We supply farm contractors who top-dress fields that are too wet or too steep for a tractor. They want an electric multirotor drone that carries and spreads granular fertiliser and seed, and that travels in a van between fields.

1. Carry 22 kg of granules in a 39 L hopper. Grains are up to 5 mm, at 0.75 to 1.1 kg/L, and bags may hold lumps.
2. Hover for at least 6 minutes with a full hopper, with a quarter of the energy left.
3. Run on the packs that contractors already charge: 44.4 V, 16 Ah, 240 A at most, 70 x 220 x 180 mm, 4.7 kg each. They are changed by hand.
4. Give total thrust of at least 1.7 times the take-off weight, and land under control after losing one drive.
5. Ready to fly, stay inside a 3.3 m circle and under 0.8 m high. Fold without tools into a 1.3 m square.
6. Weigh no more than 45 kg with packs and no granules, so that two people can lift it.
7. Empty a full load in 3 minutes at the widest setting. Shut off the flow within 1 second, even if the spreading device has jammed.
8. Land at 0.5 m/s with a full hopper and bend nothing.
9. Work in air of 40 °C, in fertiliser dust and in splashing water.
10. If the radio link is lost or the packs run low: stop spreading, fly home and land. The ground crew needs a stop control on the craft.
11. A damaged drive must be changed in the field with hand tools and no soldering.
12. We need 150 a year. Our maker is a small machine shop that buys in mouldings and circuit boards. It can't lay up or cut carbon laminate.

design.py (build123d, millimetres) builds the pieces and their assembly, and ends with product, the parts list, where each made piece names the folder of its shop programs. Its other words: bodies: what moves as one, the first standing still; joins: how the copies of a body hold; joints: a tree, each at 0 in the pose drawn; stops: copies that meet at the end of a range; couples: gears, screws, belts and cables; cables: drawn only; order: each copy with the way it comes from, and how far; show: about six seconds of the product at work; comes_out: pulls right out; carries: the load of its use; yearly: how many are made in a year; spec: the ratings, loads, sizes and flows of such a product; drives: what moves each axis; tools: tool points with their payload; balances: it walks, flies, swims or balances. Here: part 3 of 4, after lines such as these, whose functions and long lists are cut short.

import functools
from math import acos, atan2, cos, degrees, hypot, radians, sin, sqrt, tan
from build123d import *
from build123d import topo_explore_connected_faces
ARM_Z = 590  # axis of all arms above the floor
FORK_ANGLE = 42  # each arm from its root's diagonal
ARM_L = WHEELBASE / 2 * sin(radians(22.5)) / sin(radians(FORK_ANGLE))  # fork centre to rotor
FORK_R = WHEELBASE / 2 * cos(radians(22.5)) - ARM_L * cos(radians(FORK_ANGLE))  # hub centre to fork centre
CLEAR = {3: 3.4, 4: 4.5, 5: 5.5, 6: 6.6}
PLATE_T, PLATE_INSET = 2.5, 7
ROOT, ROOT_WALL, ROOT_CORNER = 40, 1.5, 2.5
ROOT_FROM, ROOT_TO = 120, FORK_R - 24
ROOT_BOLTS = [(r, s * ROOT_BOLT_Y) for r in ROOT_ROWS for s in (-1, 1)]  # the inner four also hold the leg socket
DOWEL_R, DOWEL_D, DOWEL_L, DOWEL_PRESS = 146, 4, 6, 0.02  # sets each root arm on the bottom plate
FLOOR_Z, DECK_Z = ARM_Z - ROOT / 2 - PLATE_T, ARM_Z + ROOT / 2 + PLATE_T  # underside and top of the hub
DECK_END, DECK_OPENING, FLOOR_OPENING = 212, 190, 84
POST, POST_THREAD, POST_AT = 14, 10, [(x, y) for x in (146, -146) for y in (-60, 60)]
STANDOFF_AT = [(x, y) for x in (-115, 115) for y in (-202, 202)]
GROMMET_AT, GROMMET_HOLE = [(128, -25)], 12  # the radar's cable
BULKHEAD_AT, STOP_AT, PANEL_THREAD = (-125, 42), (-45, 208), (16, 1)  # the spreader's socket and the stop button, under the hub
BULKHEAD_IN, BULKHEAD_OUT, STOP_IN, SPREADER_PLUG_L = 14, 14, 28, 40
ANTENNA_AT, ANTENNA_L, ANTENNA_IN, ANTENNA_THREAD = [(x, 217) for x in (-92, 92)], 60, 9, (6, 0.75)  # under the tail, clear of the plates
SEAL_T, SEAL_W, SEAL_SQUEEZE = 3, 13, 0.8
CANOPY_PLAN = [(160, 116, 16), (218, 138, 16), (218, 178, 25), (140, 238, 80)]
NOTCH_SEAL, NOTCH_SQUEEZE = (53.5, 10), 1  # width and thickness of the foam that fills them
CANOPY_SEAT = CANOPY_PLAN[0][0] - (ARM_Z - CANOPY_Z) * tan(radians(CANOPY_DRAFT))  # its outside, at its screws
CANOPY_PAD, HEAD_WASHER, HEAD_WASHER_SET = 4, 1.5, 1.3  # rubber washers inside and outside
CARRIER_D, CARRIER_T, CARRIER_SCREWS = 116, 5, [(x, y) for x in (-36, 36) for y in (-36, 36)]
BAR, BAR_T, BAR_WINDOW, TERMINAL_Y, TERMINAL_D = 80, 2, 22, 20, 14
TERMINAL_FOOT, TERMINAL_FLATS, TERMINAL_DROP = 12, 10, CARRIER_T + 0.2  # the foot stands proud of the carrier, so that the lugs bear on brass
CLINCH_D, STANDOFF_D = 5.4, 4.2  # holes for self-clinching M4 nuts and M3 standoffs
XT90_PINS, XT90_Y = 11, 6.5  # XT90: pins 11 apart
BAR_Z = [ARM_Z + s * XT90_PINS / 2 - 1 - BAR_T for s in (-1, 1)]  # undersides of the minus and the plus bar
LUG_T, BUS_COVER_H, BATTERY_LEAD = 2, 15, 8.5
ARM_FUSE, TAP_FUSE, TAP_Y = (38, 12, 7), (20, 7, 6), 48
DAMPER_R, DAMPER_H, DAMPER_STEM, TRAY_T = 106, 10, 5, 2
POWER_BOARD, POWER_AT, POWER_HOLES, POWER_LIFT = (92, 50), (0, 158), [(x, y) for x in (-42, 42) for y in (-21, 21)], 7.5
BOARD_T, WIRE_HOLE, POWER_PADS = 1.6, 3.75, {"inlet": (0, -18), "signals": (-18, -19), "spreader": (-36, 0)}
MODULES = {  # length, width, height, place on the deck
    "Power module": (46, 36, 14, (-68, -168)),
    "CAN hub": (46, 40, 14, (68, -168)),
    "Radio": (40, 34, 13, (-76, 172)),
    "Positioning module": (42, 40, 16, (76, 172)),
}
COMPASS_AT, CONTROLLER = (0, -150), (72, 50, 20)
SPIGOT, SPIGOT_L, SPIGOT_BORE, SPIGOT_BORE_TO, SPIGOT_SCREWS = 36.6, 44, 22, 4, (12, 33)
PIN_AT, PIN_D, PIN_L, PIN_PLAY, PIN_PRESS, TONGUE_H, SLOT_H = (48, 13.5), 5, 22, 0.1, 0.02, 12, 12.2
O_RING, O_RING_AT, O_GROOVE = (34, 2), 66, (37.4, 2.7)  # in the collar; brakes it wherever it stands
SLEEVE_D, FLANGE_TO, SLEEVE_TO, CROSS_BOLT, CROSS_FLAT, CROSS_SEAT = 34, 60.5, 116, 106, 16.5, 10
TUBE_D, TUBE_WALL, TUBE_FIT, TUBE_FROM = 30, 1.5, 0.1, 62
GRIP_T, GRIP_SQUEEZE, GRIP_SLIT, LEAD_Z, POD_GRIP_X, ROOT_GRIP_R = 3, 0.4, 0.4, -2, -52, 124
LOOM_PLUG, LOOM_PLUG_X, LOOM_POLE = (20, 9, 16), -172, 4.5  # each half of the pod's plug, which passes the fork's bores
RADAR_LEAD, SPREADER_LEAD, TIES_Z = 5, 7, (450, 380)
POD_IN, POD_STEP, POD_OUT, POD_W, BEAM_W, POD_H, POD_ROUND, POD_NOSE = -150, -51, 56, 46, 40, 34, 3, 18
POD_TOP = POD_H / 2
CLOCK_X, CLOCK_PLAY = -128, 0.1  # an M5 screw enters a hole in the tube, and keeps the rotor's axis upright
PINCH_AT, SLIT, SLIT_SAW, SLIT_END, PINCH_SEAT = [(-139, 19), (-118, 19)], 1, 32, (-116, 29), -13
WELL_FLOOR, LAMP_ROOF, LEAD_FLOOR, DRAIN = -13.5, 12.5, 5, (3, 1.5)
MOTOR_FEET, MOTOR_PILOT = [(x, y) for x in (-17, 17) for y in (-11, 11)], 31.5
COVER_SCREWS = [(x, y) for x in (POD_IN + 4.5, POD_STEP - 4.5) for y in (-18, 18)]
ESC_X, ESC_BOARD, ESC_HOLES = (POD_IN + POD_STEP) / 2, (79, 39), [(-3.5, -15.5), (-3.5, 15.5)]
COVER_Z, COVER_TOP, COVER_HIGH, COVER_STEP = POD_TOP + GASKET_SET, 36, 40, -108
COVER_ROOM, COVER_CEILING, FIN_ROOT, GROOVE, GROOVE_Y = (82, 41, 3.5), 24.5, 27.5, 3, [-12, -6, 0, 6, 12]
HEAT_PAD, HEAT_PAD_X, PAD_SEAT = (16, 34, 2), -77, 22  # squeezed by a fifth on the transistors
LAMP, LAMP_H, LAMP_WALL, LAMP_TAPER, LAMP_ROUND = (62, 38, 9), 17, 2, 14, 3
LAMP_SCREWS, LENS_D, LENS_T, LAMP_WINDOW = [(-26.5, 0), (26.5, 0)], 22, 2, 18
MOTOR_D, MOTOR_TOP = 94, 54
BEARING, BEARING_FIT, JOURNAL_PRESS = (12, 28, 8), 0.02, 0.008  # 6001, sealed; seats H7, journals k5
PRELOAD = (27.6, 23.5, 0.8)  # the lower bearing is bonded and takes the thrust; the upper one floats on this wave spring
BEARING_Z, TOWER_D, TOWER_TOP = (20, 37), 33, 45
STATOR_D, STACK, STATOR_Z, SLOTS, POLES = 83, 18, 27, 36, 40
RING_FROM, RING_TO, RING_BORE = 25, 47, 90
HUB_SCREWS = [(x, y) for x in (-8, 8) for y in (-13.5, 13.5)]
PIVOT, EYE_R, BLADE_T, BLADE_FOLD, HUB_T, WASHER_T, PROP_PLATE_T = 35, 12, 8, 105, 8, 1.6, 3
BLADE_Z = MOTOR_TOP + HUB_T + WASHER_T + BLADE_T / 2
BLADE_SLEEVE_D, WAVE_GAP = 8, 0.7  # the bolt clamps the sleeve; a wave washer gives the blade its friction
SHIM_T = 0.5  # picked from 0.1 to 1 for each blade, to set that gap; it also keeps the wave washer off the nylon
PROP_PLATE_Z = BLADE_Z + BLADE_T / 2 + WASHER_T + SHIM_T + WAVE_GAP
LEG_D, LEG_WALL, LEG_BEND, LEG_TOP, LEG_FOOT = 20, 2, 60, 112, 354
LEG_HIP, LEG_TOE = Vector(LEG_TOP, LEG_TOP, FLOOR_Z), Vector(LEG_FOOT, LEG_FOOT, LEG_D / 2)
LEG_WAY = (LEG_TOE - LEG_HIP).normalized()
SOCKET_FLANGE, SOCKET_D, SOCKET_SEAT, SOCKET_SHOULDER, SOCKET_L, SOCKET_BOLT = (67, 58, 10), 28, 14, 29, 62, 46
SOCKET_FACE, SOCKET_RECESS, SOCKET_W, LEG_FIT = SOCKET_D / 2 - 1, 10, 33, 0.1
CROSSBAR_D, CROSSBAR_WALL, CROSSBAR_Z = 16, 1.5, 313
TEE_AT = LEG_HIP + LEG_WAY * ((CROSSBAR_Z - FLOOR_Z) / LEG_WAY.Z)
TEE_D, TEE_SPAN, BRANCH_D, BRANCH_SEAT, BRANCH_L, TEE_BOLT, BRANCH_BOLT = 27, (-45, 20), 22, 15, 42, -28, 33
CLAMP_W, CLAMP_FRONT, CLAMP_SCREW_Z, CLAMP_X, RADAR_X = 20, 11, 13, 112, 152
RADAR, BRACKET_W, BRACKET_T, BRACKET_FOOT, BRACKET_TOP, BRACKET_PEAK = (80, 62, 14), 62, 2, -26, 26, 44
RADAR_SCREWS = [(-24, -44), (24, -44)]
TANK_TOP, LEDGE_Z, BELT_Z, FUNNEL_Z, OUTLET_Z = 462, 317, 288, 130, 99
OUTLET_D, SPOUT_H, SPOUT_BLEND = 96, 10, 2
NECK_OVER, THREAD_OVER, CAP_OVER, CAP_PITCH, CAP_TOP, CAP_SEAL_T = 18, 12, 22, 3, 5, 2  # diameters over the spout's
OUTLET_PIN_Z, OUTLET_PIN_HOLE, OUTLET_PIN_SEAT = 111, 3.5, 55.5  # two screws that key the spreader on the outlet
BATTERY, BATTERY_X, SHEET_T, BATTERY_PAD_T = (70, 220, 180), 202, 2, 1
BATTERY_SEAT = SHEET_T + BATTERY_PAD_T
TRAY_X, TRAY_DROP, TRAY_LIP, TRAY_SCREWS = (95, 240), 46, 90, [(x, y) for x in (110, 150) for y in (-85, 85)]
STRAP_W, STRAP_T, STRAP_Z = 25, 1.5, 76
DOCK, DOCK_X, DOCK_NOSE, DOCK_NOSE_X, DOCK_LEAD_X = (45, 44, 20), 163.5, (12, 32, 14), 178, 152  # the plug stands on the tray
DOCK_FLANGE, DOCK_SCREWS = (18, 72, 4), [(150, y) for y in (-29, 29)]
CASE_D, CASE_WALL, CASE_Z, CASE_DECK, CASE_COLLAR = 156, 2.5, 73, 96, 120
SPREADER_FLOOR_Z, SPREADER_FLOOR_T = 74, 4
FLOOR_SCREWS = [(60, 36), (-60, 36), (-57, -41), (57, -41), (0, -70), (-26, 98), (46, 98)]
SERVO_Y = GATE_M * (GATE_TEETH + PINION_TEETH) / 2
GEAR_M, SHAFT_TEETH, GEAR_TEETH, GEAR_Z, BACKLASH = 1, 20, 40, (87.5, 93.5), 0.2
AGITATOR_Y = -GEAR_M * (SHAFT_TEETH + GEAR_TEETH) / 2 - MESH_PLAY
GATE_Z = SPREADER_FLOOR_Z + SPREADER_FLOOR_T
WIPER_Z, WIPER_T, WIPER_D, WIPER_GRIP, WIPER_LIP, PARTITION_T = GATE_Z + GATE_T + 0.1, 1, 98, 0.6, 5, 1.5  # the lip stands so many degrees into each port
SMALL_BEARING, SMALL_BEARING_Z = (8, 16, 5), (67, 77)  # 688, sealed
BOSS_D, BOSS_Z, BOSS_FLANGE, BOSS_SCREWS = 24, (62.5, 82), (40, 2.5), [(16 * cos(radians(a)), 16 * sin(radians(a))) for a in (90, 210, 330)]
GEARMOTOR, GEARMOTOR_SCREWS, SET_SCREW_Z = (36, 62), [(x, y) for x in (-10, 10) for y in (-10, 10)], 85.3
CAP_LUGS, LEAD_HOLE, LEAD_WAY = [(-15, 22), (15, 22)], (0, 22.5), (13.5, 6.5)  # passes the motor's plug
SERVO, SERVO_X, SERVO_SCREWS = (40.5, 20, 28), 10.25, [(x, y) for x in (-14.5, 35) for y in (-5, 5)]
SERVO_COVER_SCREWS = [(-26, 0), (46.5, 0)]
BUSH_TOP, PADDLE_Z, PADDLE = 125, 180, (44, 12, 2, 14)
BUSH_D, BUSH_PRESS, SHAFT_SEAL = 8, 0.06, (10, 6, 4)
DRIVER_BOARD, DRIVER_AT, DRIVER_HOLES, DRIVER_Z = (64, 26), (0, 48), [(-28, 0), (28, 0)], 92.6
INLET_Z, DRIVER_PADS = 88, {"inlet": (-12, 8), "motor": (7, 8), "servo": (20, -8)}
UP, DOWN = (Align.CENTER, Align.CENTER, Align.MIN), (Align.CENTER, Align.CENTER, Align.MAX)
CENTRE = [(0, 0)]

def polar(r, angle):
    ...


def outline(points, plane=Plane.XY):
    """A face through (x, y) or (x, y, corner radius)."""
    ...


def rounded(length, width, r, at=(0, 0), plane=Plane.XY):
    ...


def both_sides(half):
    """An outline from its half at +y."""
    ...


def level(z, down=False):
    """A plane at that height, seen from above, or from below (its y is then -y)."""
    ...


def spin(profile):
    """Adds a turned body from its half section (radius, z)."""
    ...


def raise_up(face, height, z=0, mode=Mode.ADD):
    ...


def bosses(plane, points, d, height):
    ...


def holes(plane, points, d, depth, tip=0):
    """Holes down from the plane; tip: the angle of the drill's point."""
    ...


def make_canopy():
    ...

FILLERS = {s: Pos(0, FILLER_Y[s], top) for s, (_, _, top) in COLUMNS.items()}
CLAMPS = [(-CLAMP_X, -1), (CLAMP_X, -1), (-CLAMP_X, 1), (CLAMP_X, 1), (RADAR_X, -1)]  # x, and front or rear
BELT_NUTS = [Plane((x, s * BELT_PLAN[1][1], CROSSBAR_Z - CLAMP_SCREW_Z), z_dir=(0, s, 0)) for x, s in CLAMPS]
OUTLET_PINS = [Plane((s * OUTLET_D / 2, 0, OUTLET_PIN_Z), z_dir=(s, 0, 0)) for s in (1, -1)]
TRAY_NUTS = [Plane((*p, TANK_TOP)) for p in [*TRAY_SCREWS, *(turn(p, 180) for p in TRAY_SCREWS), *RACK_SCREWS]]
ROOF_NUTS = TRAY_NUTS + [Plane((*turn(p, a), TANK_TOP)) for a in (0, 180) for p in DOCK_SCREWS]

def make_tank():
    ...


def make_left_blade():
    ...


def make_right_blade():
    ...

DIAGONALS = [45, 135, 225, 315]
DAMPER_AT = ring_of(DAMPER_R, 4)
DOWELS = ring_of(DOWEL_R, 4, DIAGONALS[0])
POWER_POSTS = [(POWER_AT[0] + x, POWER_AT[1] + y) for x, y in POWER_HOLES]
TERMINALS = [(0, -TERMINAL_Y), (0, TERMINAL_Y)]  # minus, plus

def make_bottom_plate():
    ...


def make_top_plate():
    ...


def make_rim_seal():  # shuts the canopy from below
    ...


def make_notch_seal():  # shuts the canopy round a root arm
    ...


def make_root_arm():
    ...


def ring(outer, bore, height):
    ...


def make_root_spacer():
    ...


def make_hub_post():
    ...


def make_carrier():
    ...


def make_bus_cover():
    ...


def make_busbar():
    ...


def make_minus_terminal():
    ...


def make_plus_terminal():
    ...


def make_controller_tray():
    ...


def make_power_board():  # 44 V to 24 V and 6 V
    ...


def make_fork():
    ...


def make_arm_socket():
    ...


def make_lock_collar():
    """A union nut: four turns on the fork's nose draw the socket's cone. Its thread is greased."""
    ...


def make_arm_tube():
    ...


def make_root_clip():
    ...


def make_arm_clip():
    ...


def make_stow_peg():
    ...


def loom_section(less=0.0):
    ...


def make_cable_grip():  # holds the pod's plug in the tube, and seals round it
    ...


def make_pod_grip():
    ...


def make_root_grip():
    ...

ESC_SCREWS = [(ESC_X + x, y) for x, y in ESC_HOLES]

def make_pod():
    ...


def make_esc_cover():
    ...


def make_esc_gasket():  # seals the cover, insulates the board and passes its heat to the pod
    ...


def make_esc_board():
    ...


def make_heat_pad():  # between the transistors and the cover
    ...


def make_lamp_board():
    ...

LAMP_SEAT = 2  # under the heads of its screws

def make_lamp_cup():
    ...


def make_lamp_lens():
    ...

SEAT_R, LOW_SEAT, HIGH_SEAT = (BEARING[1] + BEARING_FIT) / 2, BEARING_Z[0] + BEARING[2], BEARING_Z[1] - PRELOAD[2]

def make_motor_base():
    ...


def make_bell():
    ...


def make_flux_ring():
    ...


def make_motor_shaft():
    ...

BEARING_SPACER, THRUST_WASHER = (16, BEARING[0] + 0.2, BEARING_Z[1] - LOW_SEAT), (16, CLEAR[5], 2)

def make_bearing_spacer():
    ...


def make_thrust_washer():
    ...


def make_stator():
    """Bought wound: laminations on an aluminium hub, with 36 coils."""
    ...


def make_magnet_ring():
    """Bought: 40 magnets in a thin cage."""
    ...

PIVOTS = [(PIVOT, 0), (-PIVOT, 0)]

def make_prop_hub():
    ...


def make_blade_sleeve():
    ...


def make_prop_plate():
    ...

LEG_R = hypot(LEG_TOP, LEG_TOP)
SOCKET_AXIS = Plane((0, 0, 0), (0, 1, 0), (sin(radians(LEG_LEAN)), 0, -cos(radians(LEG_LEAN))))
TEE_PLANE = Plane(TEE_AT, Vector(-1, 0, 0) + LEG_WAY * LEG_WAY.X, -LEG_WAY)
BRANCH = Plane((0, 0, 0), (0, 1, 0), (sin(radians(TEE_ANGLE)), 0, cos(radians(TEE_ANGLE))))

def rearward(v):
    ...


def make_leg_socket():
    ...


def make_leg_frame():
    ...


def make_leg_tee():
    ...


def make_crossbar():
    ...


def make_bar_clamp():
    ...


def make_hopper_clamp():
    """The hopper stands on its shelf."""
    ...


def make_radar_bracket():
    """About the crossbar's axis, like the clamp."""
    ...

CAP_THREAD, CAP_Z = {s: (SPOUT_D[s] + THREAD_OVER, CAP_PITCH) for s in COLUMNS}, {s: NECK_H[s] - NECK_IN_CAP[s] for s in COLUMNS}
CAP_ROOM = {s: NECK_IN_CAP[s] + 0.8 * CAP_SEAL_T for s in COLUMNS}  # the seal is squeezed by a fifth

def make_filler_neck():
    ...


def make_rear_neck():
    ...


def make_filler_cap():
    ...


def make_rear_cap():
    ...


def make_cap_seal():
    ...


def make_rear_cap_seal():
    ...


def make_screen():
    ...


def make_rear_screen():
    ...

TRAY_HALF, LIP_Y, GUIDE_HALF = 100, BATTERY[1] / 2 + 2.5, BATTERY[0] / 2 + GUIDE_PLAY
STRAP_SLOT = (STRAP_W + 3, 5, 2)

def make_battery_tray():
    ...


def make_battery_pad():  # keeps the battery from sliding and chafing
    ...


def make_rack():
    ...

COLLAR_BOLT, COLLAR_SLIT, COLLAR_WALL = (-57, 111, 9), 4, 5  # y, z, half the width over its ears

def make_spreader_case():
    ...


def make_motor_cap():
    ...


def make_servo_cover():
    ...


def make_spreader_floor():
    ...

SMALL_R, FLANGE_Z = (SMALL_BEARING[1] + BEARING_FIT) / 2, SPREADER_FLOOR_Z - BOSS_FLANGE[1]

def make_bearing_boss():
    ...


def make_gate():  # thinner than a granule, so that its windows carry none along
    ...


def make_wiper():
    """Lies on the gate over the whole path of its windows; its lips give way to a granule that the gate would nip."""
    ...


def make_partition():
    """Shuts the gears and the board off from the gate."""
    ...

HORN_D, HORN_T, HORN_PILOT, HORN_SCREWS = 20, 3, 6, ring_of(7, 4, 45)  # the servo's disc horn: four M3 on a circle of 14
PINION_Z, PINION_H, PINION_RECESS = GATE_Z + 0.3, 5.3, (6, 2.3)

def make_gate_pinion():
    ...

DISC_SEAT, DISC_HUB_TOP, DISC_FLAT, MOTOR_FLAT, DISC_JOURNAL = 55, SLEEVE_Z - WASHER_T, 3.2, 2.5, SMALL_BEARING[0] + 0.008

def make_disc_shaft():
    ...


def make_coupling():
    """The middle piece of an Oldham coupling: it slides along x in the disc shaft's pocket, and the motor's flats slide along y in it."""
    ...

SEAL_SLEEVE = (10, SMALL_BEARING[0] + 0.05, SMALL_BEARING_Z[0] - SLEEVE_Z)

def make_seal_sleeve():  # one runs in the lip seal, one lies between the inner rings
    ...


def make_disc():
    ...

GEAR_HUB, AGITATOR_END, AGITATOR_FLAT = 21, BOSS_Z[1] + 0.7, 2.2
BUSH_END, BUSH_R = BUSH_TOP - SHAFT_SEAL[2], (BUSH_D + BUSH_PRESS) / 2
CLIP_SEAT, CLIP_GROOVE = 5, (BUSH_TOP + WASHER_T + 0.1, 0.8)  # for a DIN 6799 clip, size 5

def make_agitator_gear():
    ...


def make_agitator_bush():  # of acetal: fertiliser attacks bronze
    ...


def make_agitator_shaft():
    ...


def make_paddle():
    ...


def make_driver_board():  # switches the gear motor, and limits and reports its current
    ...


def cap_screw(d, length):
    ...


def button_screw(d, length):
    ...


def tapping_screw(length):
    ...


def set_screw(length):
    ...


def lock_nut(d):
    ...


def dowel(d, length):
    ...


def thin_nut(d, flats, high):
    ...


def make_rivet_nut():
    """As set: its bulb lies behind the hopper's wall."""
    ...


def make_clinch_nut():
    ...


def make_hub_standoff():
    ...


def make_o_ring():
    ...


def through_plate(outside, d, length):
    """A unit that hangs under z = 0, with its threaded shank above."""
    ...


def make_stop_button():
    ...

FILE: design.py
def make_antenna():
    return through_plate([(5, 0), (5, -14), (4, -16), (3.5, 1 - ANTENNA_L), (2.5, -ANTENNA_L)], ANTENNA_THREAD[0], ANTENNA_IN)


def make_bulkhead_socket():
    return through_plate([(10, 0), (10, -4), (6, -4), (6, -BULKHEAD_OUT)], PANEL_THREAD[0], BULKHEAD_IN)


def make_spreader_plug():
    """Its ring screws on the socket's M12; z = 0 is the socket's end."""
    with BuildPart() as plug:
        spin([(0, 0), (6, 0), (6, 8), (8, 8), (8, -4), (7, -4), (7, -20), (4.5, 8 - SPREADER_PLUG_L), (0, 8 - SPREADER_PLUG_L)])
    return plug.part


def make_edge_trim():
    r, t = DECK_OPENING / 2, PLATE_T
    with BuildPart() as trim:
        spin([(r, 0), (r + 3, 0), (r + 3, -1), (r - 1.5, -1, 1), (r - 1.5, t + 1, 1), (r + 3, t + 1), (r + 3, t), (r, t)])
    return trim.part


def fuse(length, width, high):
    """In its shrink sleeve; it runs along +x."""
    with BuildPart() as piece:
        extrude(rounded(width, high, 1.5, plane=Plane.YZ), length, dir=(1, 0, 0))
    return piece.part


def make_loom_socket():
    with BuildPart() as socket:
        raise_up(loom_section(), LOOM_PLUG[0], -LOOM_PLUG[0])
        raise_up(loom_section(2), 8, -8, Mode.SUBTRACT)
    return socket.part


def make_pod_plug():
    with BuildPart() as plug:
        raise_up(loom_section(), LOOM_PLUG[0])
        raise_up(loom_section(1.97), 8, -8)
    return plug.part


def cable_tie(d):
    """Round a leg, and a cable that lies at +x of it."""
    leg, apart = LEG_D / 2, (LEG_D + d) / 2
    angle = degrees(acos((leg - d / 2) / apart))
    with BuildPart() as tie:
        for grow, mode in ((1.2, Mode.ADD), (0, Mode.SUBTRACT)):
            x, y = polar(d / 2 + grow, angle)
            with BuildSketch():
                Circle(leg + grow)
                add(outline(both_sides([(apart + x, y), polar(leg + grow, angle)])))
                with Locations((apart, 0)):
                    Circle(d / 2 + grow)
            extrude(amount=2.3, both=True, mode=mode)
    return tie.part


def make_clip():
    with BuildPart() as clip:
        add(ring(11, 5, 0.7))
        raise_up(outline([(0, -2.05), (6, -2.6), (6, 2.6), (0, 2.05)]), 0.7, mode=Mode.SUBTRACT)
    return clip.part


def make_damper():
    stem, low, high = DAMPER_STEM / 2, -PLATE_T, DAMPER_H + TRAY_T
    with BuildPart() as damper:
        spin([(0, low - 3), (stem - 1, low - 3), (stem + 0.8, low), (stem, low), (stem, 0), (5.5, 0), (7, DAMPER_H / 2, 4), (5.5, DAMPER_H), (stem, DAMPER_H), (stem, high), (stem + 0.8, high), (stem - 1, high + 3), (0, high + 3)])
    return damper.part


def grommet(hole, wall):
    with BuildPart() as piece:
        spin([(3.5, 1.5), (hole / 2 + 1.5, 1.5), (hole / 2 + 1.5, 0), (hole / 2, 0), (hole / 2, -wall), (hole / 2 + 0.6, -wall), (hole / 2 + 0.6, -wall - 1), (hole / 2 - 0.4, -wall - 2.5), (3.5, -wall - 2.5)])
    return piece.part


def module(length, width, high):
    """A cased electronic unit, with a row of sockets in each side."""
    with BuildPart() as unit:
        raise_up(rounded(length, width, 3), high)
        chamfer(unit.edges().group_by(Axis.Z)[-1], 1.5)
        raise_up(rounded(length - 12, width - 12, 2), 1, high - 0.5, Mode.SUBTRACT)
        with Locations((0, 0, high / 2 - 1)), GridLocations(length, 10, 2, 4 if width > 42 else 2):
            Box(4, 8, 4, mode=Mode.SUBTRACT)
        with Locations((0, 0, high / 2 - 1)), GridLocations(10, width, 4 if length > 42 else 2, 2):
            Box(8, 4, 4, mode=Mode.SUBTRACT)
    return unit.part


COMPASS_SOCKET, SENSOR_SOCKET = Plane((20, -13, 6), z_dir=(1, 0, 0)), Plane((-11.5, 0, 6), z_dir=(-1, 0, 0))  # their floors


def make_compass():
    with BuildPart() as compass:
        spin([(0, 0), (29, 0), (30, 9, 3), (24, 15, 6), (0, 16)])
        holes(COMPASS_SOCKET.offset(8), CENTRE, 5, 8)
    return compass.part


def make_current_sensor():
    with BuildPart() as sensor:
        add(ring(34, TERMINAL_D + 1, 11))
        holes(SENSOR_SOCKET.offset(6), CENTRE, 4, 6)
    return sensor.part


XT90_AT, XT90_BODY = BAR / 2, (18, 10.4, 21)


def make_xt90_socket():
    """Mouth toward +x, solder tabs toward -x."""
    length, width, high = XT90_BODY
    with BuildPart() as socket:
        extrude(outline([(-width / 2, -high / 2), (width / 2, -high / 2), (width / 2, high / 2, 3), (-width / 2, high / 2, 3)], Plane.YZ), length, dir=(1, 0, 0))
        extrude(xt90_nose(), 10, dir=(-1, 0, 0), mode=Mode.SUBTRACT)
        with Locations(*[(-3.5, 0, s * XT90_PINS / 2) for s in (1, -1)]):
            Box(7, 5, 2)
    return socket.part


def xt90_nose(tight=0.0):
    y, z = 4 + tight, 9.3 + tight
    return outline([(-y, -z), (y, -z), (y, z, 2), (-y, z, 2)], Plane.YZ.offset(XT90_BODY[0]))


def make_xt90_plug():
    length, width, high = XT90_BODY
    with BuildPart() as plug:
        extrude(rounded(width, high, 2, plane=Plane.YZ.offset(length)), 16, dir=(1, 0, 0))
        extrude(xt90_nose(0.015), 10, dir=(-1, 0, 0))
    return plug.part


def make_lug():
    """The barrel points along +x, below the tongue."""
    with BuildPart() as lug:
        raise_up(rounded(28, 14, 6, (7, 0)), LUG_T)
        bosses(Plane((14, 0, -3), z_dir=(1, 0, 0)), CENTRE, 9.6, 14)
        holes(level(LUG_T), CENTRE, 6.4, LUG_T)
    return lug.part


def make_battery():
    """Its socket faces down, in a notch of its inner side."""
    width, length, high = BATTERY
    with BuildPart() as battery:
        raise_up(rounded(width, length, 6), high)
        chamfer(battery.edges().group_by(Axis.Z)[-1], 3)
        for z in (high - 26, 14):  # seams of lid and foot
            raise_up(rounded(width + 2, length + 2, 6) - rounded(width - 2, length - 2, 5), 1.5, z, Mode.SUBTRACT)
        with Locations((width / 2, 0, high / 2 - 6)), GridLocations(1, 22, 1, 9):
            Box(3, 12, high - 70, mode=Mode.SUBTRACT)
        with Locations((0, 0, high)), GridLocations(46, 1, 2, 1):  # finger wells
            Box(14, 90, 12, align=DOWN, mode=Mode.SUBTRACT)
        holes(level(high), [(-22, -62 - 8 * k) for k in range(4)] + [(22, -80)], 5, 1)
        dock_top = DOCK[2] - BATTERY_PAD_T
        raise_up(rounded(DOCK[0] + 4, DOCK[1] + 6, 3, (DOCK_X - BATTERY_X, 0)), dock_top + 0.5, mode=Mode.SUBTRACT)
        raise_up(rounded(*DOCK_NOSE[:2], 3, (DOCK_NOSE_X - BATTERY_X, 0)), dock_top + DOCK_NOSE[2] + 1, mode=Mode.SUBTRACT)
    return battery.part


def make_battery_plug():
    """Stands on the tray; its tapered nose finds the battery's socket."""
    (length, width, high), (nose, across, tall) = DOCK, DOCK_NOSE
    with BuildPart() as plug:
        raise_up(rounded(length, width, 3, (DOCK_X, 0)), high)
        raise_up(rounded(*DOCK_FLANGE[:2], 3, (DOCK_SCREWS[0][0], 0)), DOCK_FLANGE[2])
        raise_up(rounded(nose + 0.03, across + 0.03, 3, (DOCK_NOSE_X, 0)), tall, high)
        chamfer(plug.edges().group_by(Axis.Z)[-1], 2.5)
        holes(level(DOCK_FLANGE[2]), DOCK_SCREWS, CLEAR[5], DOCK_FLANGE[2])
        holes(level(high), [(DOCK_LEAD_X, y * 0.4) for _, y in TERMINALS], BATTERY_LEAD, high / 2)
    return plug.part


def make_strap():
    """Over the battery, and through the slots of the tray's lips."""
    y, top, slot = BATTERY[1] / 2, BATTERY_SEAT + BATTERY[2], STRAP_Z + STRAP_SLOT[1] / 2
    t, out = STRAP_T, LIP_Y + SHEET_T
    outer = [(y + t, top + t, 4), (y + t, slot), (out, slot), (out, TRAY_LIP + 4), (out + t, TRAY_LIP + 4), (out + t, slot - t), (y, slot - t), (y, top, 2.5)]
    with BuildPart() as strap:
        extrude(outline(outer + [(-p[0], *p[1:]) for p in outer[::-1]], Plane.YZ), STRAP_W / 2, both=True)
    return strap.part


def make_radar():
    length, width, high = RADAR
    with BuildPart() as radar:
        raise_up(rounded(length, width, 5, (0, RADAR_SCREWS[0][1])), high, -high)
        chamfer(radar.edges().group_by(Axis.Z)[0], 1.5)
        holes(level(0), RADAR_SCREWS, 3, 8)
    return radar.part


def make_gearmotor():
    d, length = GEARMOTOR
    with BuildPart() as motor:
        spin([(3.05, -2), (11, -2), (11, 0), (d / 2, 0), (d / 2, 24), (d / 2 - 0.6, 24), (d / 2 - 0.6, length), (0, length), (0, 6), (3.05, 6)])
        holes(level(0, True), GEARMOTOR_SCREWS, 3, 7)
    return motor.part


def make_gearmotor_shaft():
    with BuildPart() as shaft:
        spin([(0, -12), (3, -12), (3, 6), (0, 6)])
        with Locations(*[(s * (MOTOR_FLAT + 1), 0, -12) for s in (1, -1)]):
            Box(2, 8, 9.5, align=UP, mode=Mode.SUBTRACT)
    return shaft.part


SERVO_FOOT = PINION_Z + PINION_H + HORN_T + 1.5 - OUTLET_Z


def make_servo():
    """Its flange lies on z = 0, its output points down."""
    length, width, high = SERVO
    with BuildPart() as servo:
        raise_up(rounded(length, width, 1, (SERVO_X, 0)), high, SERVO_FOOT)
        raise_up(rounded(length + 15, width - 2, 1, (SERVO_X, 0)), 2.5)
        holes(level(2.5), SERVO_SCREWS, CLEAR[3], 2.5)
        holes(level(SERVO_FOOT, True), CENTRE, 6.1, 8)
    return servo.part


def make_servo_output():
    """The spline with its horn, whose face lies on z = 0."""
    with BuildPart() as output:
        spin([(0, -1.5), (HORN_PILOT / 2 - 0.35, -1.5), (HORN_PILOT / 2 - 0.05, -1.2), (HORN_PILOT / 2 - 0.05, 0), (HORN_D / 2, 0), (HORN_D / 2, HORN_T), (3, HORN_T), (3, HORN_T + 9.5), (0, HORN_T + 9.5)])
        holes(level(HORN_T), HORN_SCREWS, 3, HORN_T)
    return output.part


# ---------------------------------------------------------------- Where the copies stand

FLIP, HALF_TURN = Rot(180, 0, 0), Rot(0, 0, 180)
ROOTS = [Pos(0, 0, ARM_Z) * Rot(0, 0, a) for a in DIAGONALS]
FORKS = [root * Pos(FORK_R, 0, 0) for root in ROOTS]
SIDES = [1, -1] * 4  # the left arm of each fork carries the anticlockwise rotor
ARMS = [FORKS[k // 2] * Rot(0, 0, side * FORK_ANGLE) for k, side in enumerate(SIDES)]
SLEEVES = [arm * Location(Plane((0, 0, 0), (0, 0, side), (1, 0, 0))) for arm, side in zip(ARMS, SIDES)]
PODS = [arm * Pos(ARM_L, 0, 0) for arm in ARMS]
SKEW = FORK_ANGLE - 22.5  # of an arm from the radius through its rotor
ROTORS = [pod * Rot(0, 0, 90 - side * SKEW) for pod, side in zip(PODS, SIDES)]
BLADES = [rotor * half * Pos(PIVOT, 0, BLADE_Z) for rotor in ROTORS for half in (Pos(), HALF_TURN)]
PLUGS = [ROOTS[k // 2] * Pos(XT90_AT, side * XT90_Y, 0) for k, side in enumerate(SIDES)]
HALVES = [Pos(), HALF_TURN]
TEES = [half * Location(plane) for half in HALVES for plane in (TEE_PLANE, Plane(*map(rearward, (TEE_PLANE.origin, TEE_PLANE.x_dir, TEE_PLANE.z_dir))))]
HIPS = [Rot(0, 0, a) * Pos(LEG_R, 0, FLOOR_Z) for a in (45, -45, 225, 135)]
SOCKET_BOLTS = [hip * Pos(SOCKET_AXIS.z_dir * SOCKET_BOLT) * half for hip, half in zip(HIPS, HALVES[::-1] * 2)]  # their heads face the battery trays
BAR_CLAMPS = [Pos(x, s * TEE_AT.Y, CROSSBAR_Z) * Rot(0, 0, 90 + 90 * s) for x, s in CLAMPS]
TRAYS = [half * Pos(0, 0, TANK_TOP) for half in HALVES]
CAPS = {s: at * Pos(0, 0, CAP_Z[s]) for s, at in FILLERS.items()}
RIGHT_ARMS = [k for k, side in enumerate(SIDES) if side < 0]
AGITATOR, SERVO_AT = Pos(0, AGITATOR_Y, 0) * Rot(0, 0, 180 / GEAR_TEETH), Pos(0, SERVO_Y, OUTLET_Z)
LAMPS = [pod * Pos(0, 0, -POD_TOP) * FLIP for pod in PODS]
LUGS = [Pos(0, y, FLOOR_Z - TERMINAL_DROP - LUG_T * (k + 1)) * HALVES[k] for _, y in TERMINALS for k in (0, 1)]
TRAY_Z = DECK_Z + DAMPER_H


def spots(frames, points, z=0.0, down=False):
    return [frame * Pos(x, y, z) * (FLIP if down else Pos()) for frame in frames or [Pos()] for x, y in points]


def facing(frames, at, way):
    return [frame * Location(Plane(at, z_dir=way)) for frame in frames or [Pos()]]


def across(frames, x):
    """Square to a frame's x, with their own x up."""
    return [frame * Location(Plane((x, 0, 0), (0, 0, 1), (1, 0, 0))) for frame in frames]


def on_leg(z):
    """On the front right leg at that height; its x points to the rear."""
    down = rearward(LEG_WAY)
    return Location(Plane(rearward(LEG_HIP) + down * ((z - FLOOR_Z) / down.Z), Vector(0, 1, 0) - down * down.Y, down))


def waist(x):
    """On the canopy's screws, at that distance from the middle."""
    return [Location(Plane((x * a / abs(a), b, ARM_Z), z_dir=(a, 0, 0))) for a, b in POST_AT]


def notch_plane(sx, sy):
    """Along the canopy's wall, on the edges of the plates, round a root arm."""
    (x0, y0, _), (x1, y1, _) = CANOPY_PLAN[2:]
    normal, middle = Vector(sx * (y1 - y0), sy * (x0 - x1)).normalized(), NOTCH_SEAL[1] / 2
    reach = (normal.dot(Vector(sx * x0, sy * y0)) - PLATE_INSET + middle) / normal.dot(Vector(sx, sy))
    return Location(Plane(Vector(sx * reach, sy * reach, ARM_Z) - normal * middle, (0, 0, 1), normal))


TEE_FACE, BRANCH_FACE = TEE_D / 2 + 0.5, BRANCH_D / 2 + 0.5

AT = {
    # Hub
    "Bottom plate": [Pos(0, 0, FLOOR_Z)],
    "Top plate": [Pos(0, 0, DECK_Z - PLATE_T)],
    "Edge trim": [Pos(0, 0, DECK_Z - PLATE_T)],
    "Rim seal": [Pos(0, 0, FLOOR_Z - SEAL_T)],
    "Notch seal": [notch_plane(sx, sy) for sx, sy in ((1, 1), (-1, 1), (-1, -1), (1, -1))],
    "Root arm": ROOTS,
    "Root spacer": spots(ROOTS, ROOT_BOLTS, ROOT_WALL - ROOT / 2),
    "Root dowel": spots(None, DOWELS, FLOOR_Z),
    "Root clip": ROOTS,
    "Root grip": across(ROOTS, ROOT_GRIP_R),
    "Root bolt": spots(ROOTS, ROOT_BOLTS[4:], DECK_Z - ARM_Z),
    "Root nut": spots(ROOTS, ROOT_BOLTS[4:], FLOOR_Z - ARM_Z, True),
    "Hip bolt": spots(ROOTS, ROOT_BOLTS[:4], DECK_Z - ARM_Z),
    "Fork": FORKS,

    "Upper fork screw": spots(ROOTS, [(ROOT_TO - x, 0) for x in SPIGOT_SCREWS], ROOT / 2),
    "Lower fork screw": spots(ROOTS, [(ROOT_TO - x, 0) for x in SPIGOT_SCREWS], -ROOT / 2, True),
    "Hub post": [Pos(x, y, ARM_Z) for x, y in POST_AT],
    "Hub standoff": spots(None, STANDOFF_AT, ARM_Z - ROOT / 2),
    "Upper post screw": spots(None, POST_AT + STANDOFF_AT, DECK_Z),
    "Lower post screw": spots(None, POST_AT + STANDOFF_AT, FLOOR_Z, True),
    "Hub grommet": spots(None, GROMMET_AT, FLOOR_Z + PLATE_T),
    "Stop button": [Pos(*STOP_AT, FLOOR_Z)],
    "Spreader socket": [Pos(*BULKHEAD_AT, FLOOR_Z)],
    "Panel nut": spots(None, [STOP_AT, BULKHEAD_AT], FLOOR_Z + PLATE_T),
    "Spreader plug": [Pos(*BULKHEAD_AT, FLOOR_Z - BULKHEAD_OUT)],
    "Antenna": spots(None, ANTENNA_AT, FLOOR_Z),
    "Antenna nut": spots(None, ANTENNA_AT, FLOOR_Z + PLATE_T),
    "Canopy": [Pos()],
    "Canopy washer": waist(POST_AT[0][0] + POST / 2),
    "Head washer": waist(CANOPY_SEAT + HEAD_WASHER_SET - HEAD_WASHER),
    "Canopy screw": waist(CANOPY_SEAT + HEAD_WASHER_SET),
    # Power
    "Carrier": [Pos(0, 0, FLOOR_Z - CARRIER_T)],
    "Bus cover": [Pos(0, 0, FLOOR_Z - CARRIER_T - BUS_COVER_H)],
    "Clinch nut": spots(None, CARRIER_SCREWS, FLOOR_Z + PLATE_T),
    "Carrier screw": spots(None, CARRIER_SCREWS, FLOOR_Z - CARRIER_T - BUS_COVER_H, True),
    "Minus terminal": spots(None, TERMINALS[:1], FLOOR_Z),
    "Plus terminal": spots(None, TERMINALS[1:], FLOOR_Z),
    "Current sensor": spots(None, TERMINALS[1:], FLOOR_Z),
    "Busbar": [half * Pos(0, 0, z) for half, z in zip(HALVES, BAR_Z)],
    "Busbar screw": [Pos(x, y, z + BAR_T) for (x, y), z in zip(TERMINALS, BAR_Z)],
    "Cable lug": LUGS,
    "Lug screw": spots(None, TERMINALS, FLOOR_Z - TERMINAL_DROP - 2 * LUG_T, True),
    "Arm power socket": PLUGS,
    "Arm power plug": PLUGS,
    "Arm fuse": spots(PLUGS, [(XT90_BODY[0] + 16, 0)], XT90_PINS / 2),
    "Tap fuse": [Rot(0, 0, a) * Pos(TAP_Y, 0, BAR_Z[1] + BAR_T + TAP_FUSE[2] / 2) for a in (90, -90)],
    "Battery pad": spots(TRAYS, [(BATTERY_X, 0)], SHEET_T),
    "Battery": spots(TRAYS, [(BATTERY_X, 0)], BATTERY_SEAT),
    "Battery plug": spots(TRAYS, CENTRE, SHEET_T),
    "Plug screw": spots(TRAYS, DOCK_SCREWS, SHEET_T + DOCK_FLANGE[2]),
    "Battery strap": [tray * Pos(BATTERY_X, 0, 0) for tray in TRAYS],
    # Deck
    "Damper": spots(None, DAMPER_AT, DECK_Z),
    "Controller tray": [Pos(0, 0, TRAY_Z)],
    "Flight controller": [Pos(0, 0, TRAY_Z + TRAY_T)],
    **{name: [Pos(*size[3], DECK_Z)] for name, size in MODULES.items()},
    "Compass": [Pos(*COMPASS_AT, DECK_Z)],
    "Board pillar": spots(None, POWER_POSTS, DECK_Z - PLATE_T),
    "Power board": [Pos(*POWER_AT, DECK_Z + POWER_LIFT)],
    "Power board screw": spots(None, POWER_POSTS, DECK_Z + POWER_LIFT + BOARD_T),
    # Arms
    "Hinge pin": [arm * Pos(PIN_AT[0], side * PIN_AT[1], -PIN_L / 2) for arm, side in zip(ARMS, SIDES)],
    "Arm socket": SLEEVES,
    "Collar ring": spots(SLEEVES, CENTRE, O_RING_AT),
    "Lock collar": across(ARMS, 0),
    "Arm tube": across(ARMS, TUBE_FROM),
    "Arm clip": [ARMS[k] for k in RIGHT_ARMS],
    "Cable grip": across(PODS, LOOM_PLUG_X + 8),
    "Loom socket": across(PODS, LOOM_PLUG_X),
    "Pod plug": across(PODS, LOOM_PLUG_X),
    "Pod grip": across(PODS, POD_GRIP_X),
    "Cross bolt": spots(ARMS, [(CROSS_BOLT, 0)], CROSS_FLAT),
    "Cross nut": spots(ARMS, [(CROSS_BOLT, 0)], -CROSS_FLAT, True),
    "Pod": PODS,
    "Pinch screw": spots(PODS, PINCH_AT, PINCH_SEAT, True),
    "Clocking screw": facing(PODS, (CLOCK_X, -POD_W / 2, 0), (0, -1, 0)),
    "Stow peg": across(PODS, POD_OUT),
    "ESC gasket": spots(PODS, CENTRE, POD_TOP),
    "ESC board": spots(PODS, [(ESC_X, 0)], COVER_Z),
    "ESC screw": spots(PODS, ESC_SCREWS, COVER_Z + BOARD_T),
    "Heat pad": spots(PODS, [(HEAT_PAD_X, 0)], PAD_SEAT - HEAT_PAD[2]),
    "ESC cover": PODS,
    "Cover screw": spots(PODS, COVER_SCREWS, FIN_ROOT),
    "Lamp board": LAMPS,
    "Lamp cup": spots(LAMPS, CENTRE, BOARD_T),
    "Lamp lens": spots(LAMPS, CENTRE, BOARD_T + LAMP_H - LAMP_WALL - LENS_T),
    "Lamp screw": spots(LAMPS, LAMP_SCREWS, BOARD_T + LAMP_SEAT),
    # Motors and propellers
    "Motor base": PODS,
    "Motor screw": spots(PODS, MOTOR_FEET, LAMP_ROOF, True),
    "Stator": spots(PODS, CENTRE, STATOR_Z),
    "Motor bearing outer": [pod * Pos(0, 0, z) for pod in PODS for z in BEARING_Z],
    "Motor bearing inner": [pod * Pos(0, 0, z) for pod in PODS for z in BEARING_Z],
    "Bearing spacer": spots(PODS, CENTRE, LOW_SEAT),
    "Preload spring": spots(PODS, CENTRE, HIGH_SEAT),
    "Bell": ROTORS,
    "Flux ring": spots(ROTORS, CENTRE, RING_FROM),
    "Magnet ring": spots(ROTORS, CENTRE, STATOR_Z),
    "Motor shaft": ROTORS,
    "Thrust washer": spots(ROTORS, CENTRE, BEARING_Z[0] - THRUST_WASHER[2]),
    "Shaft screw": spots(ROTORS, CENTRE, BEARING_Z[0] - THRUST_WASHER[2], True),
    "Propeller hub": spots(ROTORS, CENTRE, MOTOR_TOP),
    "Hub screw": spots(ROTORS, HUB_SCREWS, MOTOR_TOP + HUB_T),
    "Propeller plate": spots(ROTORS, CENTRE, PROP_PLATE_Z),
    "Lower blade washer": spots(ROTORS, PIVOTS, MOTOR_TOP + HUB_T),
    "Upper blade washer": spots(ROTORS, PIVOTS, BLADE_Z + BLADE_T / 2),
    "Blade shim": spots(ROTORS, PIVOTS, PROP_PLATE_Z - WAVE_GAP - SHIM_T),
    "Wave washer": spots(ROTORS, PIVOTS, PROP_PLATE_Z - WAVE_GAP),
    "Blade sleeve": spots(ROTORS, PIVOTS, MOTOR_TOP + HUB_T),
    "Blade bolt": spots(ROTORS, PIVOTS, PROP_PLATE_Z + PROP_PLATE_T),
    "Left blade": [blade for k, blade in enumerate(BLADES) if SIDES[k // 2] > 0],
    "Right blade": [blade for k, blade in enumerate(BLADES) if SIDES[k // 2] < 0],
    # Landing gear
    "Leg frame": HALVES,
    "Leg socket": HIPS,
    "Socket bolt": facing(SOCKET_BOLTS, (0, SOCKET_FACE, 0), (0, 1, 0)),
    "Socket nut": facing(SOCKET_BOLTS, (0, -SOCKET_FACE, 0), (0, -1, 0)),
    "Leg tee": TEES,
    "Tee bolt": facing(TEES, (0, TEE_FACE, TEE_BOLT), (0, 1, 0)),
    "Tee nut": facing(TEES, (0, -TEE_FACE, TEE_BOLT), (0, -1, 0)),
    "Branch bolt": facing(TEES, BRANCH.z_dir * BRANCH_BOLT + Vector(0, BRANCH_FACE, 0), (0, 1, 0)),
    "Branch nut": facing(TEES, BRANCH.z_dir * BRANCH_BOLT - Vector(0, BRANCH_FACE, 0), (0, -1, 0)),
    "Crossbar": [half * Pos(0, TEE_AT.Y, CROSSBAR_Z) for half in HALVES[::-1]],
    "Bar clamp": BAR_CLAMPS[4:],
    "Hopper clamp": BAR_CLAMPS[:4],
    "Clamp screw": facing(BAR_CLAMPS[:4], (0, -CLAMP_FRONT, CLAMP_SCREW_Z), (0, -1, 0)) + facing(BAR_CLAMPS[4:], (0, -CLAMP_FRONT - BRACKET_T, CLAMP_SCREW_Z), (0, -1, 0)),
    "Hopper bolt": facing(BAR_CLAMPS[:4], (0, -CLAMP_FRONT, -CLAMP_SCREW_Z), (0, -1, 0)) + facing(BAR_CLAMPS[4:], (0, -CLAMP_FRONT - BRACKET_T, -CLAMP_SCREW_Z), (0, -1, 0)),
    "Radar bracket": BAR_CLAMPS[4:],
    "Radar": spots(BAR_CLAMPS[4:], CENTRE, BRACKET_FOOT),
    "Radar screw": spots(BAR_CLAMPS[4:], RADAR_SCREWS, BRACKET_FOOT + BRACKET_T),
    "Radar cable tie": [on_leg(z) for z in TIES_Z],
    "Spreader cable tie": [HALF_TURN * on_leg(z) for z in TIES_Z],
    # Hopper
    "Hopper": [Pos()],
    "Rivet nut": [Location(plane) for plane in BELT_NUTS + ROOF_NUTS],
    "Filler neck": [FILLERS[-1]],
    "Screen": [FILLERS[-1] * Pos(0, 0, SPOUT_H)],
    "Filler cap": [CAPS[-1]],
    "Cap seal": [CAPS[-1] * Pos(0, 0, CAP_ROOM[-1] - CAP_SEAL_T)],
    "Rear neck": [FILLERS[1]],
    "Rear screen": [FILLERS[1] * Pos(0, 0, SPOUT_H)],
    "Rear cap": [CAPS[1]],
    "Rear cap seal": [CAPS[1] * Pos(0, 0, CAP_ROOM[1] - CAP_SEAL_T)],
    "Battery tray": TRAYS,
    "Rack": TRAYS[:1],
    "Tray screw": [Location(plane.offset(SHEET_T)) for plane in TRAY_NUTS],
    # Spreader
    "Spreader case": [Pos()],
    "Collar bolt": facing(None, (COLLAR_BOLT[2], *COLLAR_BOLT[:2]), (1, 0, 0)),
    "Collar nut": facing(None, (-COLLAR_BOLT[2], *COLLAR_BOLT[:2]), (-1, 0, 0)),
    "Outlet screw": [Location(pin.offset(OUTLET_PIN_SEAT - OUTLET_D / 2)) for pin in OUTLET_PINS],
    "Inlet grommet": facing(None, (-CASE_D / 2, 0, INLET_Z), (-1, 0, 0)),
    "Gear motor": [Pos(0, 0, OUTLET_Z)],
    "Gear motor shaft": [Pos(0, 0, OUTLET_Z)],
    "Gear motor screw": spots(None, GEARMOTOR_SCREWS, CASE_DECK, True),
    "Motor cap": [Pos(0, 0, OUTLET_Z)],
    "Cap screw": spots(None, CAP_LUGS, CASE_DECK, True),
    "Servo": [SERVO_AT],
    "Servo output": [Pos(0, SERVO_Y, PINION_Z + PINION_H)],
    "Servo screw": spots([SERVO_AT], SERVO_SCREWS, 2.5),
    "Servo cover": [SERVO_AT],
    "Servo cover screw": spots([SERVO_AT], SERVO_COVER_SCREWS, 3),
    "Gate pinion": [Pos(0, SERVO_Y, PINION_Z)],
    "Pinion screw": spots([Pos(0, SERVO_Y, PINION_Z)], HORN_SCREWS, PINION_RECESS[1], True),
    "Gate": [Pos(0, 0, GATE_Z)],
    "Wiper": [Pos(0, 0, WIPER_Z)],
    "Partition": [Pos(0, 0, WIPER_Z + WIPER_T)],
    "Driver board": [Pos(*DRIVER_AT, DRIVER_Z) * FLIP],
    "Driver screw": spots([Pos(*DRIVER_AT, DRIVER_Z) * FLIP], DRIVER_HOLES, BOARD_T),
    "Agitator bush": [AGITATOR],
    "Agitator seal": spots([AGITATOR], CENTRE, BUSH_END),
    "Agitator washer": spots([AGITATOR], CENTRE, BUSH_TOP),
    "Agitator shaft": [AGITATOR],
    "Agitator gear": [AGITATOR],
    "Gear set screw": facing([AGITATOR], (AGITATOR_FLAT + 8, 0, SET_SCREW_Z), (1, 0, 0)),
    "Agitator clip": spots([AGITATOR], CENTRE, CLIP_GROOVE[0]),
    "Paddle": spots([AGITATOR], CENTRE, PADDLE_Z),
    "Paddle screw": spots([AGITATOR], CENTRE, PADDLE_Z + PADDLE[2]),
    "Spreader floor": [Pos(0, 0, SPREADER_FLOOR_Z)],
    "Floor screw": spots(None, FLOOR_SCREWS, SPREADER_FLOOR_Z, True),
    "Bearing boss": [Pos()],
    "Boss screw": spots(None, BOSS_SCREWS, FLANGE_Z, True),
    "Disc bearing outer": [Pos(0, 0, z) for z in SMALL_BEARING_Z],
    "Disc bearing inner": [Pos(0, 0, z) for z in SMALL_BEARING_Z],
    "Lip seal": [Pos(0, 0, BOSS_Z[0])],
    "Seal sleeve": [Pos(0, 0, z - SEAL_SLEEVE[2]) for z in SMALL_BEARING_Z],
    "Disc shaft": [Pos()],
    "Coupling": [Pos()],
    "Hub washer": [Pos(0, 0, DISC_HUB_TOP)],
    "Disc": [Pos()],
    "Disc washer": [Pos(0, 0, DISC_SEAT - WASHER_T)],
    "Disc nut": [Pos(0, 0, DISC_SEAT - WASHER_T) * FLIP],
}


def copies(name, piece):
    return [place * piece for place in AT[name]]


if __name__ == "__main__":
    assembly = Compound(children=[
        *copies("Bottom plate", make_bottom_plate()),  # Bottom plate
        *copies("Top plate", make_top_plate()),  # Top plate
        *copies("Edge trim", make_edge_trim()),  # Edge trim
        *copies("Rim seal", make_rim_seal()),  # Rim seal
        *copies("Notch seal", make_notch_seal()),  # Notch seal
        *copies("Root arm", make_root_arm()),  # Root arm
        *copies("Root spacer", make_root_spacer()),  # Root spacer
        *copies("Root dowel", dowel(DOWEL_D, DOWEL_L)),  # Root dowel
        *copies("Root clip", make_root_clip()),  # Root clip
        *copies("Root grip", make_root_grip()),  # Root grip
        *copies("Root bolt", cap_screw(5, 55)),  # Root bolt
        *copies("Root nut", lock_nut(5)),  # Root nut
        *copies("Hip bolt", cap_screw(5, 55)),  # Hip bolt
        *copies("Fork", make_fork()),  # Fork
        *copies("Upper fork screw", button_screw(5, 8)),  # Upper fork screw
        *copies("Lower fork screw", button_screw(5, 8)),  # Lower fork screw
        *copies("Hub post", make_hub_post()),  # Hub post
        *copies("Hub standoff", make_hub_standoff()),  # Hub standoff
        *copies("Upper post screw", button_screw(4, 10)),  # Upper post screw
        *copies("Lower post screw", button_screw(4, 10)),  # Lower post screw
        *copies("Hub grommet", grommet(GROMMET_HOLE, PLATE_T)),  # Hub grommet
        *copies("Stop button", make_stop_button()),  # Stop button
        *copies("Spreader socket", make_bulkhead_socket()),  # Spreader socket
        *copies("Panel nut", thin_nut(PANEL_THREAD[0], 19, 3)),  # Panel nut
        *copies("Spreader plug", make_spreader_plug()),  # Spreader plug
        *copies("Antenna", make_antenna()),  # Antenna
        *copies("Antenna nut", thin_nut(ANTENNA_THREAD[0], 8, 2)),  # Antenna nut
        *copies("Canopy", make_canopy()),  # Canopy
        *copies("Canopy washer", ring(12, 4.2, CANOPY_PAD)),  # Canopy washer
        *copies("Head washer", ring(9, 4.1, HEAD_WASHER)),  # Head washer
        *copies("Canopy screw", button_screw(4, 16)),  # Canopy screw
        *copies("Carrier", make_carrier()),  # Carrier
        *copies("Bus cover", make_bus_cover()),  # Bus cover
        *copies("Clinch nut", make_clinch_nut()),  # Clinch nut
        *copies("Carrier screw", cap_screw(4, 25)),  # Carrier screw
        *copies("Minus terminal", make_minus_terminal()),  # Minus terminal
        *copies("Plus terminal", make_plus_terminal()),  # Plus terminal
        *copies("Current sensor", make_current_sensor()),  # Current sensor
        *copies("Busbar", make_busbar()),  # Busbar
        *copies("Busbar screw", button_screw(6, 10)),  # Busbar screw
        *copies("Cable lug", make_lug()),  # Cable lug
        *copies("Lug screw", button_screw(6, 12)),  # Lug screw
        *copies("Arm power socket", make_xt90_socket()),  # Arm power socket
        *copies("Arm power plug", make_xt90_plug()),  # Arm power plug
        *copies("Arm fuse", fuse(*ARM_FUSE)),  # Arm fuse
        *copies("Tap fuse", fuse(*TAP_FUSE)),  # Tap fuse
        *copies("Battery pad", make_battery_pad()),  # Battery pad
        *copies("Battery", make_battery()),  # Battery
        *copies("Battery plug", make_battery_plug()),  # Battery plug
        *copies("Plug screw", button_screw(5, 20)),  # Plug screw
        *copies("Battery strap", make_strap()),  # Battery strap
        *copies("Damper", make_damper()),  # Damper
        *copies("Controller tray", make_controller_tray()),  # Controller tray
        *copies("Flight controller", module(*CONTROLLER)),  # Flight controller
        *copies("Power module", module(*MODULES["Power module"][:3])),  # Power module
        *copies("CAN hub", module(*MODULES["CAN hub"][:3])),  # CAN hub
        *copies("Radio", module(*MODULES["Radio"][:3])),  # Radio
        *copies("Positioning module", module(*MODULES["Positioning module"][:3])),  # Positioning module
        *copies("Compass", make_compass()),  # Compass
        *copies("Board pillar", ring(STANDOFF_D, 3, PLATE_T + POWER_LIFT)),  # Board pillar
        *copies("Power board", make_power_board()),  # Power board
        *copies("Power board screw", button_screw(3, 6)),  # Power board screw
        *copies("Hinge pin", dowel(PIN_D, PIN_L)),  # Hinge pin
        *copies("Collar ring", make_o_ring()),  # Collar ring
        *copies("Arm socket", make_arm_socket()),  # Arm socket
        *copies("Lock collar", make_lock_collar()),  # Lock collar
        *copies("Arm tube", make_arm_tube()),  # Arm tube
        *copies("Arm clip", make_arm_clip()),  # Arm clip
        *copies("Cable grip", make_cable_grip()),  # Cable grip
        *copies("Loom socket", make_loom_socket()),  # Loom socket
        *copies("Pod plug", make_pod_plug()),  # Pod plug
        *copies("Pod grip", make_pod_grip()),  # Pod grip
        *copies("Cross bolt", cap_screw(4, 40)),  # Cross bolt
        *copies("Cross nut", lock_nut(4)),  # Cross nut
        *copies("Pod", make_pod()),  # Pod
        *copies("Pinch screw", cap_screw(4, 20)),  # Pinch screw
        *copies("Clocking screw", button_screw(5, 10)),  # Clocking screw
        *copies("Stow peg", make_stow_peg()),  # Stow peg
        *copies("ESC gasket", make_esc_gasket()),  # ESC gasket
        *copies("ESC board", make_esc_board()),  # ESC board
        *copies("ESC screw", button_screw(3, 8)),  # ESC screw
        *copies("Heat pad", make_heat_pad()),  # Heat pad
        *copies("ESC cover", make_esc_cover()),  # ESC cover
        *copies("Cover screw", cap_screw(3, 16)),  # Cover screw
        *copies("Lamp board", make_lamp_board()),  # Lamp board
        *copies("Lamp cup", make_lamp_cup()),  # Lamp cup
        *copies("Lamp lens", make_lamp_lens()),  # Lamp lens
        *copies("Lamp screw", cap_screw(3, 8)),  # Lamp screw
        *copies("Motor base", make_motor_base()),  # Motor base
        *copies("Motor screw", cap_screw(4, 12)),  # Motor screw
        *copies("Stator", make_stator()),  # Stator
        *copies("Motor bearing outer", ring(BEARING[1], 17.3, BEARING[2])),  # Motor bearing outer
        *copies("Motor bearing inner", ring(17.1, BEARING[0], BEARING[2])),  # Motor bearing inner
        *copies("Bearing spacer", make_bearing_spacer()),  # Bearing spacer
        *copies("Preload spring", ring(*PRELOAD)),  # Preload spring
        *copies("Bell", make_bell()),  # Bell
        *copies("Flux ring", make_flux_ring()),  # Flux ring
        *copies("Magnet ring", make_magnet_ring()),  # Magnet ring
        *copies("Motor shaft", make_motor_shaft()),  # Motor shaft
        *copies("Thrust washer", make_thrust_washer()),  # Thrust washer
        *copies("Shaft screw", button_screw(5, 10)),  # Shaft screw
        *copies("Propeller hub", make_prop_hub()),  # Propeller hub
        *copies("Hub screw", cap_screw(4, 14)),  # Hub screw
        *copies("Propeller plate", make_prop_plate()),  # Propeller plate
        *copies("Lower blade washer", ring(16, 8.4, WASHER_T)),  # Lower blade washer
        *copies("Upper blade washer", ring(16, 8.4, WASHER_T)),  # Upper blade washer
        *copies("Blade shim", ring(16, 8.2, SHIM_T)),  # Blade shim
        *copies("Wave washer", ring(16, 8.4, 0.5)),  # Wave washer
        *copies("Blade sleeve", make_blade_sleeve()),  # Blade sleeve
        *copies("Blade bolt", cap_screw(6, 22)),  # Blade bolt
        *copies("Left blade", make_left_blade()),  # Left blade
        *copies("Right blade", make_right_blade()),  # Right blade
        *copies("Leg frame", make_leg_frame()),  # Leg frame
        *copies("Leg socket", make_leg_socket()),  # Leg socket
        *copies("Socket bolt", button_screw(4, 35)),  # Socket bolt
        *copies("Socket nut", lock_nut(4)),  # Socket nut
        *copies("Leg tee", make_leg_tee()),  # Leg tee
        *copies("Tee bolt", button_screw(4, 35)),  # Tee bolt
        *copies("Tee nut", lock_nut(4)),  # Tee nut
        *copies("Branch bolt", button_screw(4, 30)),  # Branch bolt
        *copies("Branch nut", lock_nut(4)),  # Branch nut
        *copies("Crossbar", make_crossbar()),  # Crossbar
        *copies("Bar clamp", make_bar_clamp()),  # Bar clamp
        *copies("Hopper clamp", make_hopper_clamp()),  # Hopper clamp
        *copies("Clamp screw", button_screw(4, 20)),  # Clamp screw
        *copies("Hopper bolt", button_screw(5, 45)),  # Hopper bolt
        *copies("Radar bracket", make_radar_bracket()),  # Radar bracket
        *copies("Radar", make_radar()),  # Radar
        *copies("Radar screw", button_screw(3, 8)),  # Radar screw
        *copies("Radar cable tie", cable_tie(RADAR_LEAD)),  # Radar cable tie
        *copies("Spreader cable tie", cable_tie(SPREADER_LEAD)),  # Spreader cable tie
        *copies("Hopper", make_tank()),  # Hopper
        *copies("Rivet nut", make_rivet_nut()),  # Rivet nut
        *copies("Filler neck", make_filler_neck()),  # Filler neck
        *copies("Screen", make_screen()),  # Screen
        *copies("Filler cap", make_filler_cap()),  # Filler cap
        *copies("Cap seal", make_cap_seal()),  # Cap seal
        *copies("Rear neck", make_rear_neck()),  # Rear neck
        *copies("Rear screen", make_rear_screen()),  # Rear screen
        *copies("Rear cap", make_rear_cap()),  # Rear cap
        *copies("Rear cap seal", make_rear_cap_seal()),  # Rear cap seal
        *copies("Battery tray", make_battery_tray()),  # Battery tray
        *copies("Rack", make_rack()),  # Rack
        *copies("Tray screw", button_screw(5, 16)),  # Tray screw
        *copies("Spreader case", make_spreader_case()),  # Spreader case
        *copies("Collar bolt", cap_screw(4, 25)),  # Collar bolt
        *copies("Collar nut", lock_nut(4)),  # Collar nut
        *copies("Outlet screw", tapping_screw(13)),  # Outlet screw
        *copies("Inlet grommet", grommet(9, CASE_WALL + 0.3)),  # Inlet grommet
        *copies("Gear motor", make_gearmotor()),  # Gear motor
        *copies("Gear motor shaft", make_gearmotor_shaft()),  # Gear motor shaft
        *copies("Gear motor screw", button_screw(3, 8)),  # Gear motor screw
        *copies("Motor cap", make_motor_cap()),  # Motor cap
        *copies("Cap screw", tapping_screw(9.5)),  # Cap screw
        *copies("Servo", make_servo()),  # Servo
        *copies("Servo output", make_servo_output()),  # Servo output
        *copies("Servo screw", tapping_screw(9.5)),  # Servo screw
        *copies("Servo cover", make_servo_cover()),  # Servo cover
        *copies("Servo cover screw", tapping_screw(9.5)),  # Servo cover screw
        *copies("Gate pinion", make_gate_pinion()),  # Gate pinion
        *copies("Pinion screw", button_screw(3, 6)),  # Pinion screw
        *copies("Gate", make_gate()),  # Gate
        *copies("Wiper", make_wiper()),  # Wiper
        *copies("Partition", make_partition()),  # Partition
        *copies("Driver board", make_driver_board()),  # Driver board
        *copies("Driver screw", tapping_screw(9.5)),  # Driver screw
        *copies("Agitator bush", make_agitator_bush()),  # Agitator bush
        *copies("Agitator seal", ring(SHAFT_SEAL[0] + 0.1, *SHAFT_SEAL[1:])),  # Agitator seal
        *copies("Agitator washer", ring(12, 6.4, WASHER_T)),  # Agitator washer
        *copies("Agitator shaft", make_agitator_shaft()),  # Agitator shaft
        *copies("Agitator gear", make_agitator_gear()),  # Agitator gear
        *copies("Gear set screw", set_screw(8)),  # Gear set screw
        *copies("Agitator clip", make_clip()),  # Agitator clip
        *copies("Paddle", make_paddle()),  # Paddle
        *copies("Paddle screw", button_screw(3, 8)),  # Paddle screw
        *copies("Spreader floor", make_spreader_floor()),  # Spreader floor
        *copies("Floor screw", tapping_screw(13)),  # Floor screw
        *copies("Bearing boss", make_bearing_boss()),  # Bearing boss
        *copies("Boss screw", button_screw(3, 6)),  # Boss screw
        *copies("Disc bearing outer", ring(SMALL_BEARING[1], 10.8, SMALL_BEARING[2])),  # Disc bearing outer
        *copies("Disc bearing inner", ring(10.6, SMALL_BEARING[0], SMALL_BEARING[2])),  # Disc bearing inner
        *copies("Lip seal", ring(SMALL_BEARING[1] + 0.1, SEAL_SLEEVE[0], 4)),  # Lip seal
        *copies("Seal sleeve", make_seal_sleeve()),  # Seal sleeve
        *copies("Disc shaft", make_disc_shaft()),  # Disc shaft
        *copies("Coupling", make_coupling()),  # Coupling
        *copies("Disc", make_disc()),  # Disc
        *copies("Hub washer", ring(16, 8.4, WASHER_T)),  # Hub washer
        *copies("Disc washer", ring(12, 6.4, WASHER_T)),  # Disc washer
        *copies("Disc nut", lock_nut(6)),  # Disc nut
    ])

# ---------------------------------------------------------------- Product

AL, HARD_AL, SHEET_AL = "aluminium 6061-T6", "aluminium 7075-T6", "aluminium 5052-H32"
BLACK, CARBON, STEEL, DARK_STEEL = "black anodised", "#343436 anodised", "stainless steel", "blackened steel"
EIGHT, TOP, BELOW = range(8), (0, 0, 1), (0, 0, -1)


def made(folder, material, finish, **more):
    return {"folder": folder, "material": material, "finish": finish, **more}


def bought(name, finish, material, grams, **more):
    return {"bought": name, "finish": finish, "material": material, "grams": grams, **more}


def thread(male, d, pitch, start, end):
    return {"male": male, "d": d, "pitch": pitch, "from": list(start), "to": list(end)}


def point(frame, x=0.0, y=0.0, z=0.0):
    return [round(v, 3) for v in (frame * Pos(x, y, z)).position]


def way(frame, x, y, z):
    return [round(v, 6) for v in (frame * Pos(x, y, z)).position - frame.position]

def share(name, k=0, parts=1):
    """The names of a piece's copies; with parts, those of arm, root or half k."""
    each = len(AT[name]) // parts
    return [f"{name}-{k * each + n + 1}" for n in range(each)]


def shares(names, k=0, parts=1):
    return [copy for name in names for copy in share(name, k, parts)]
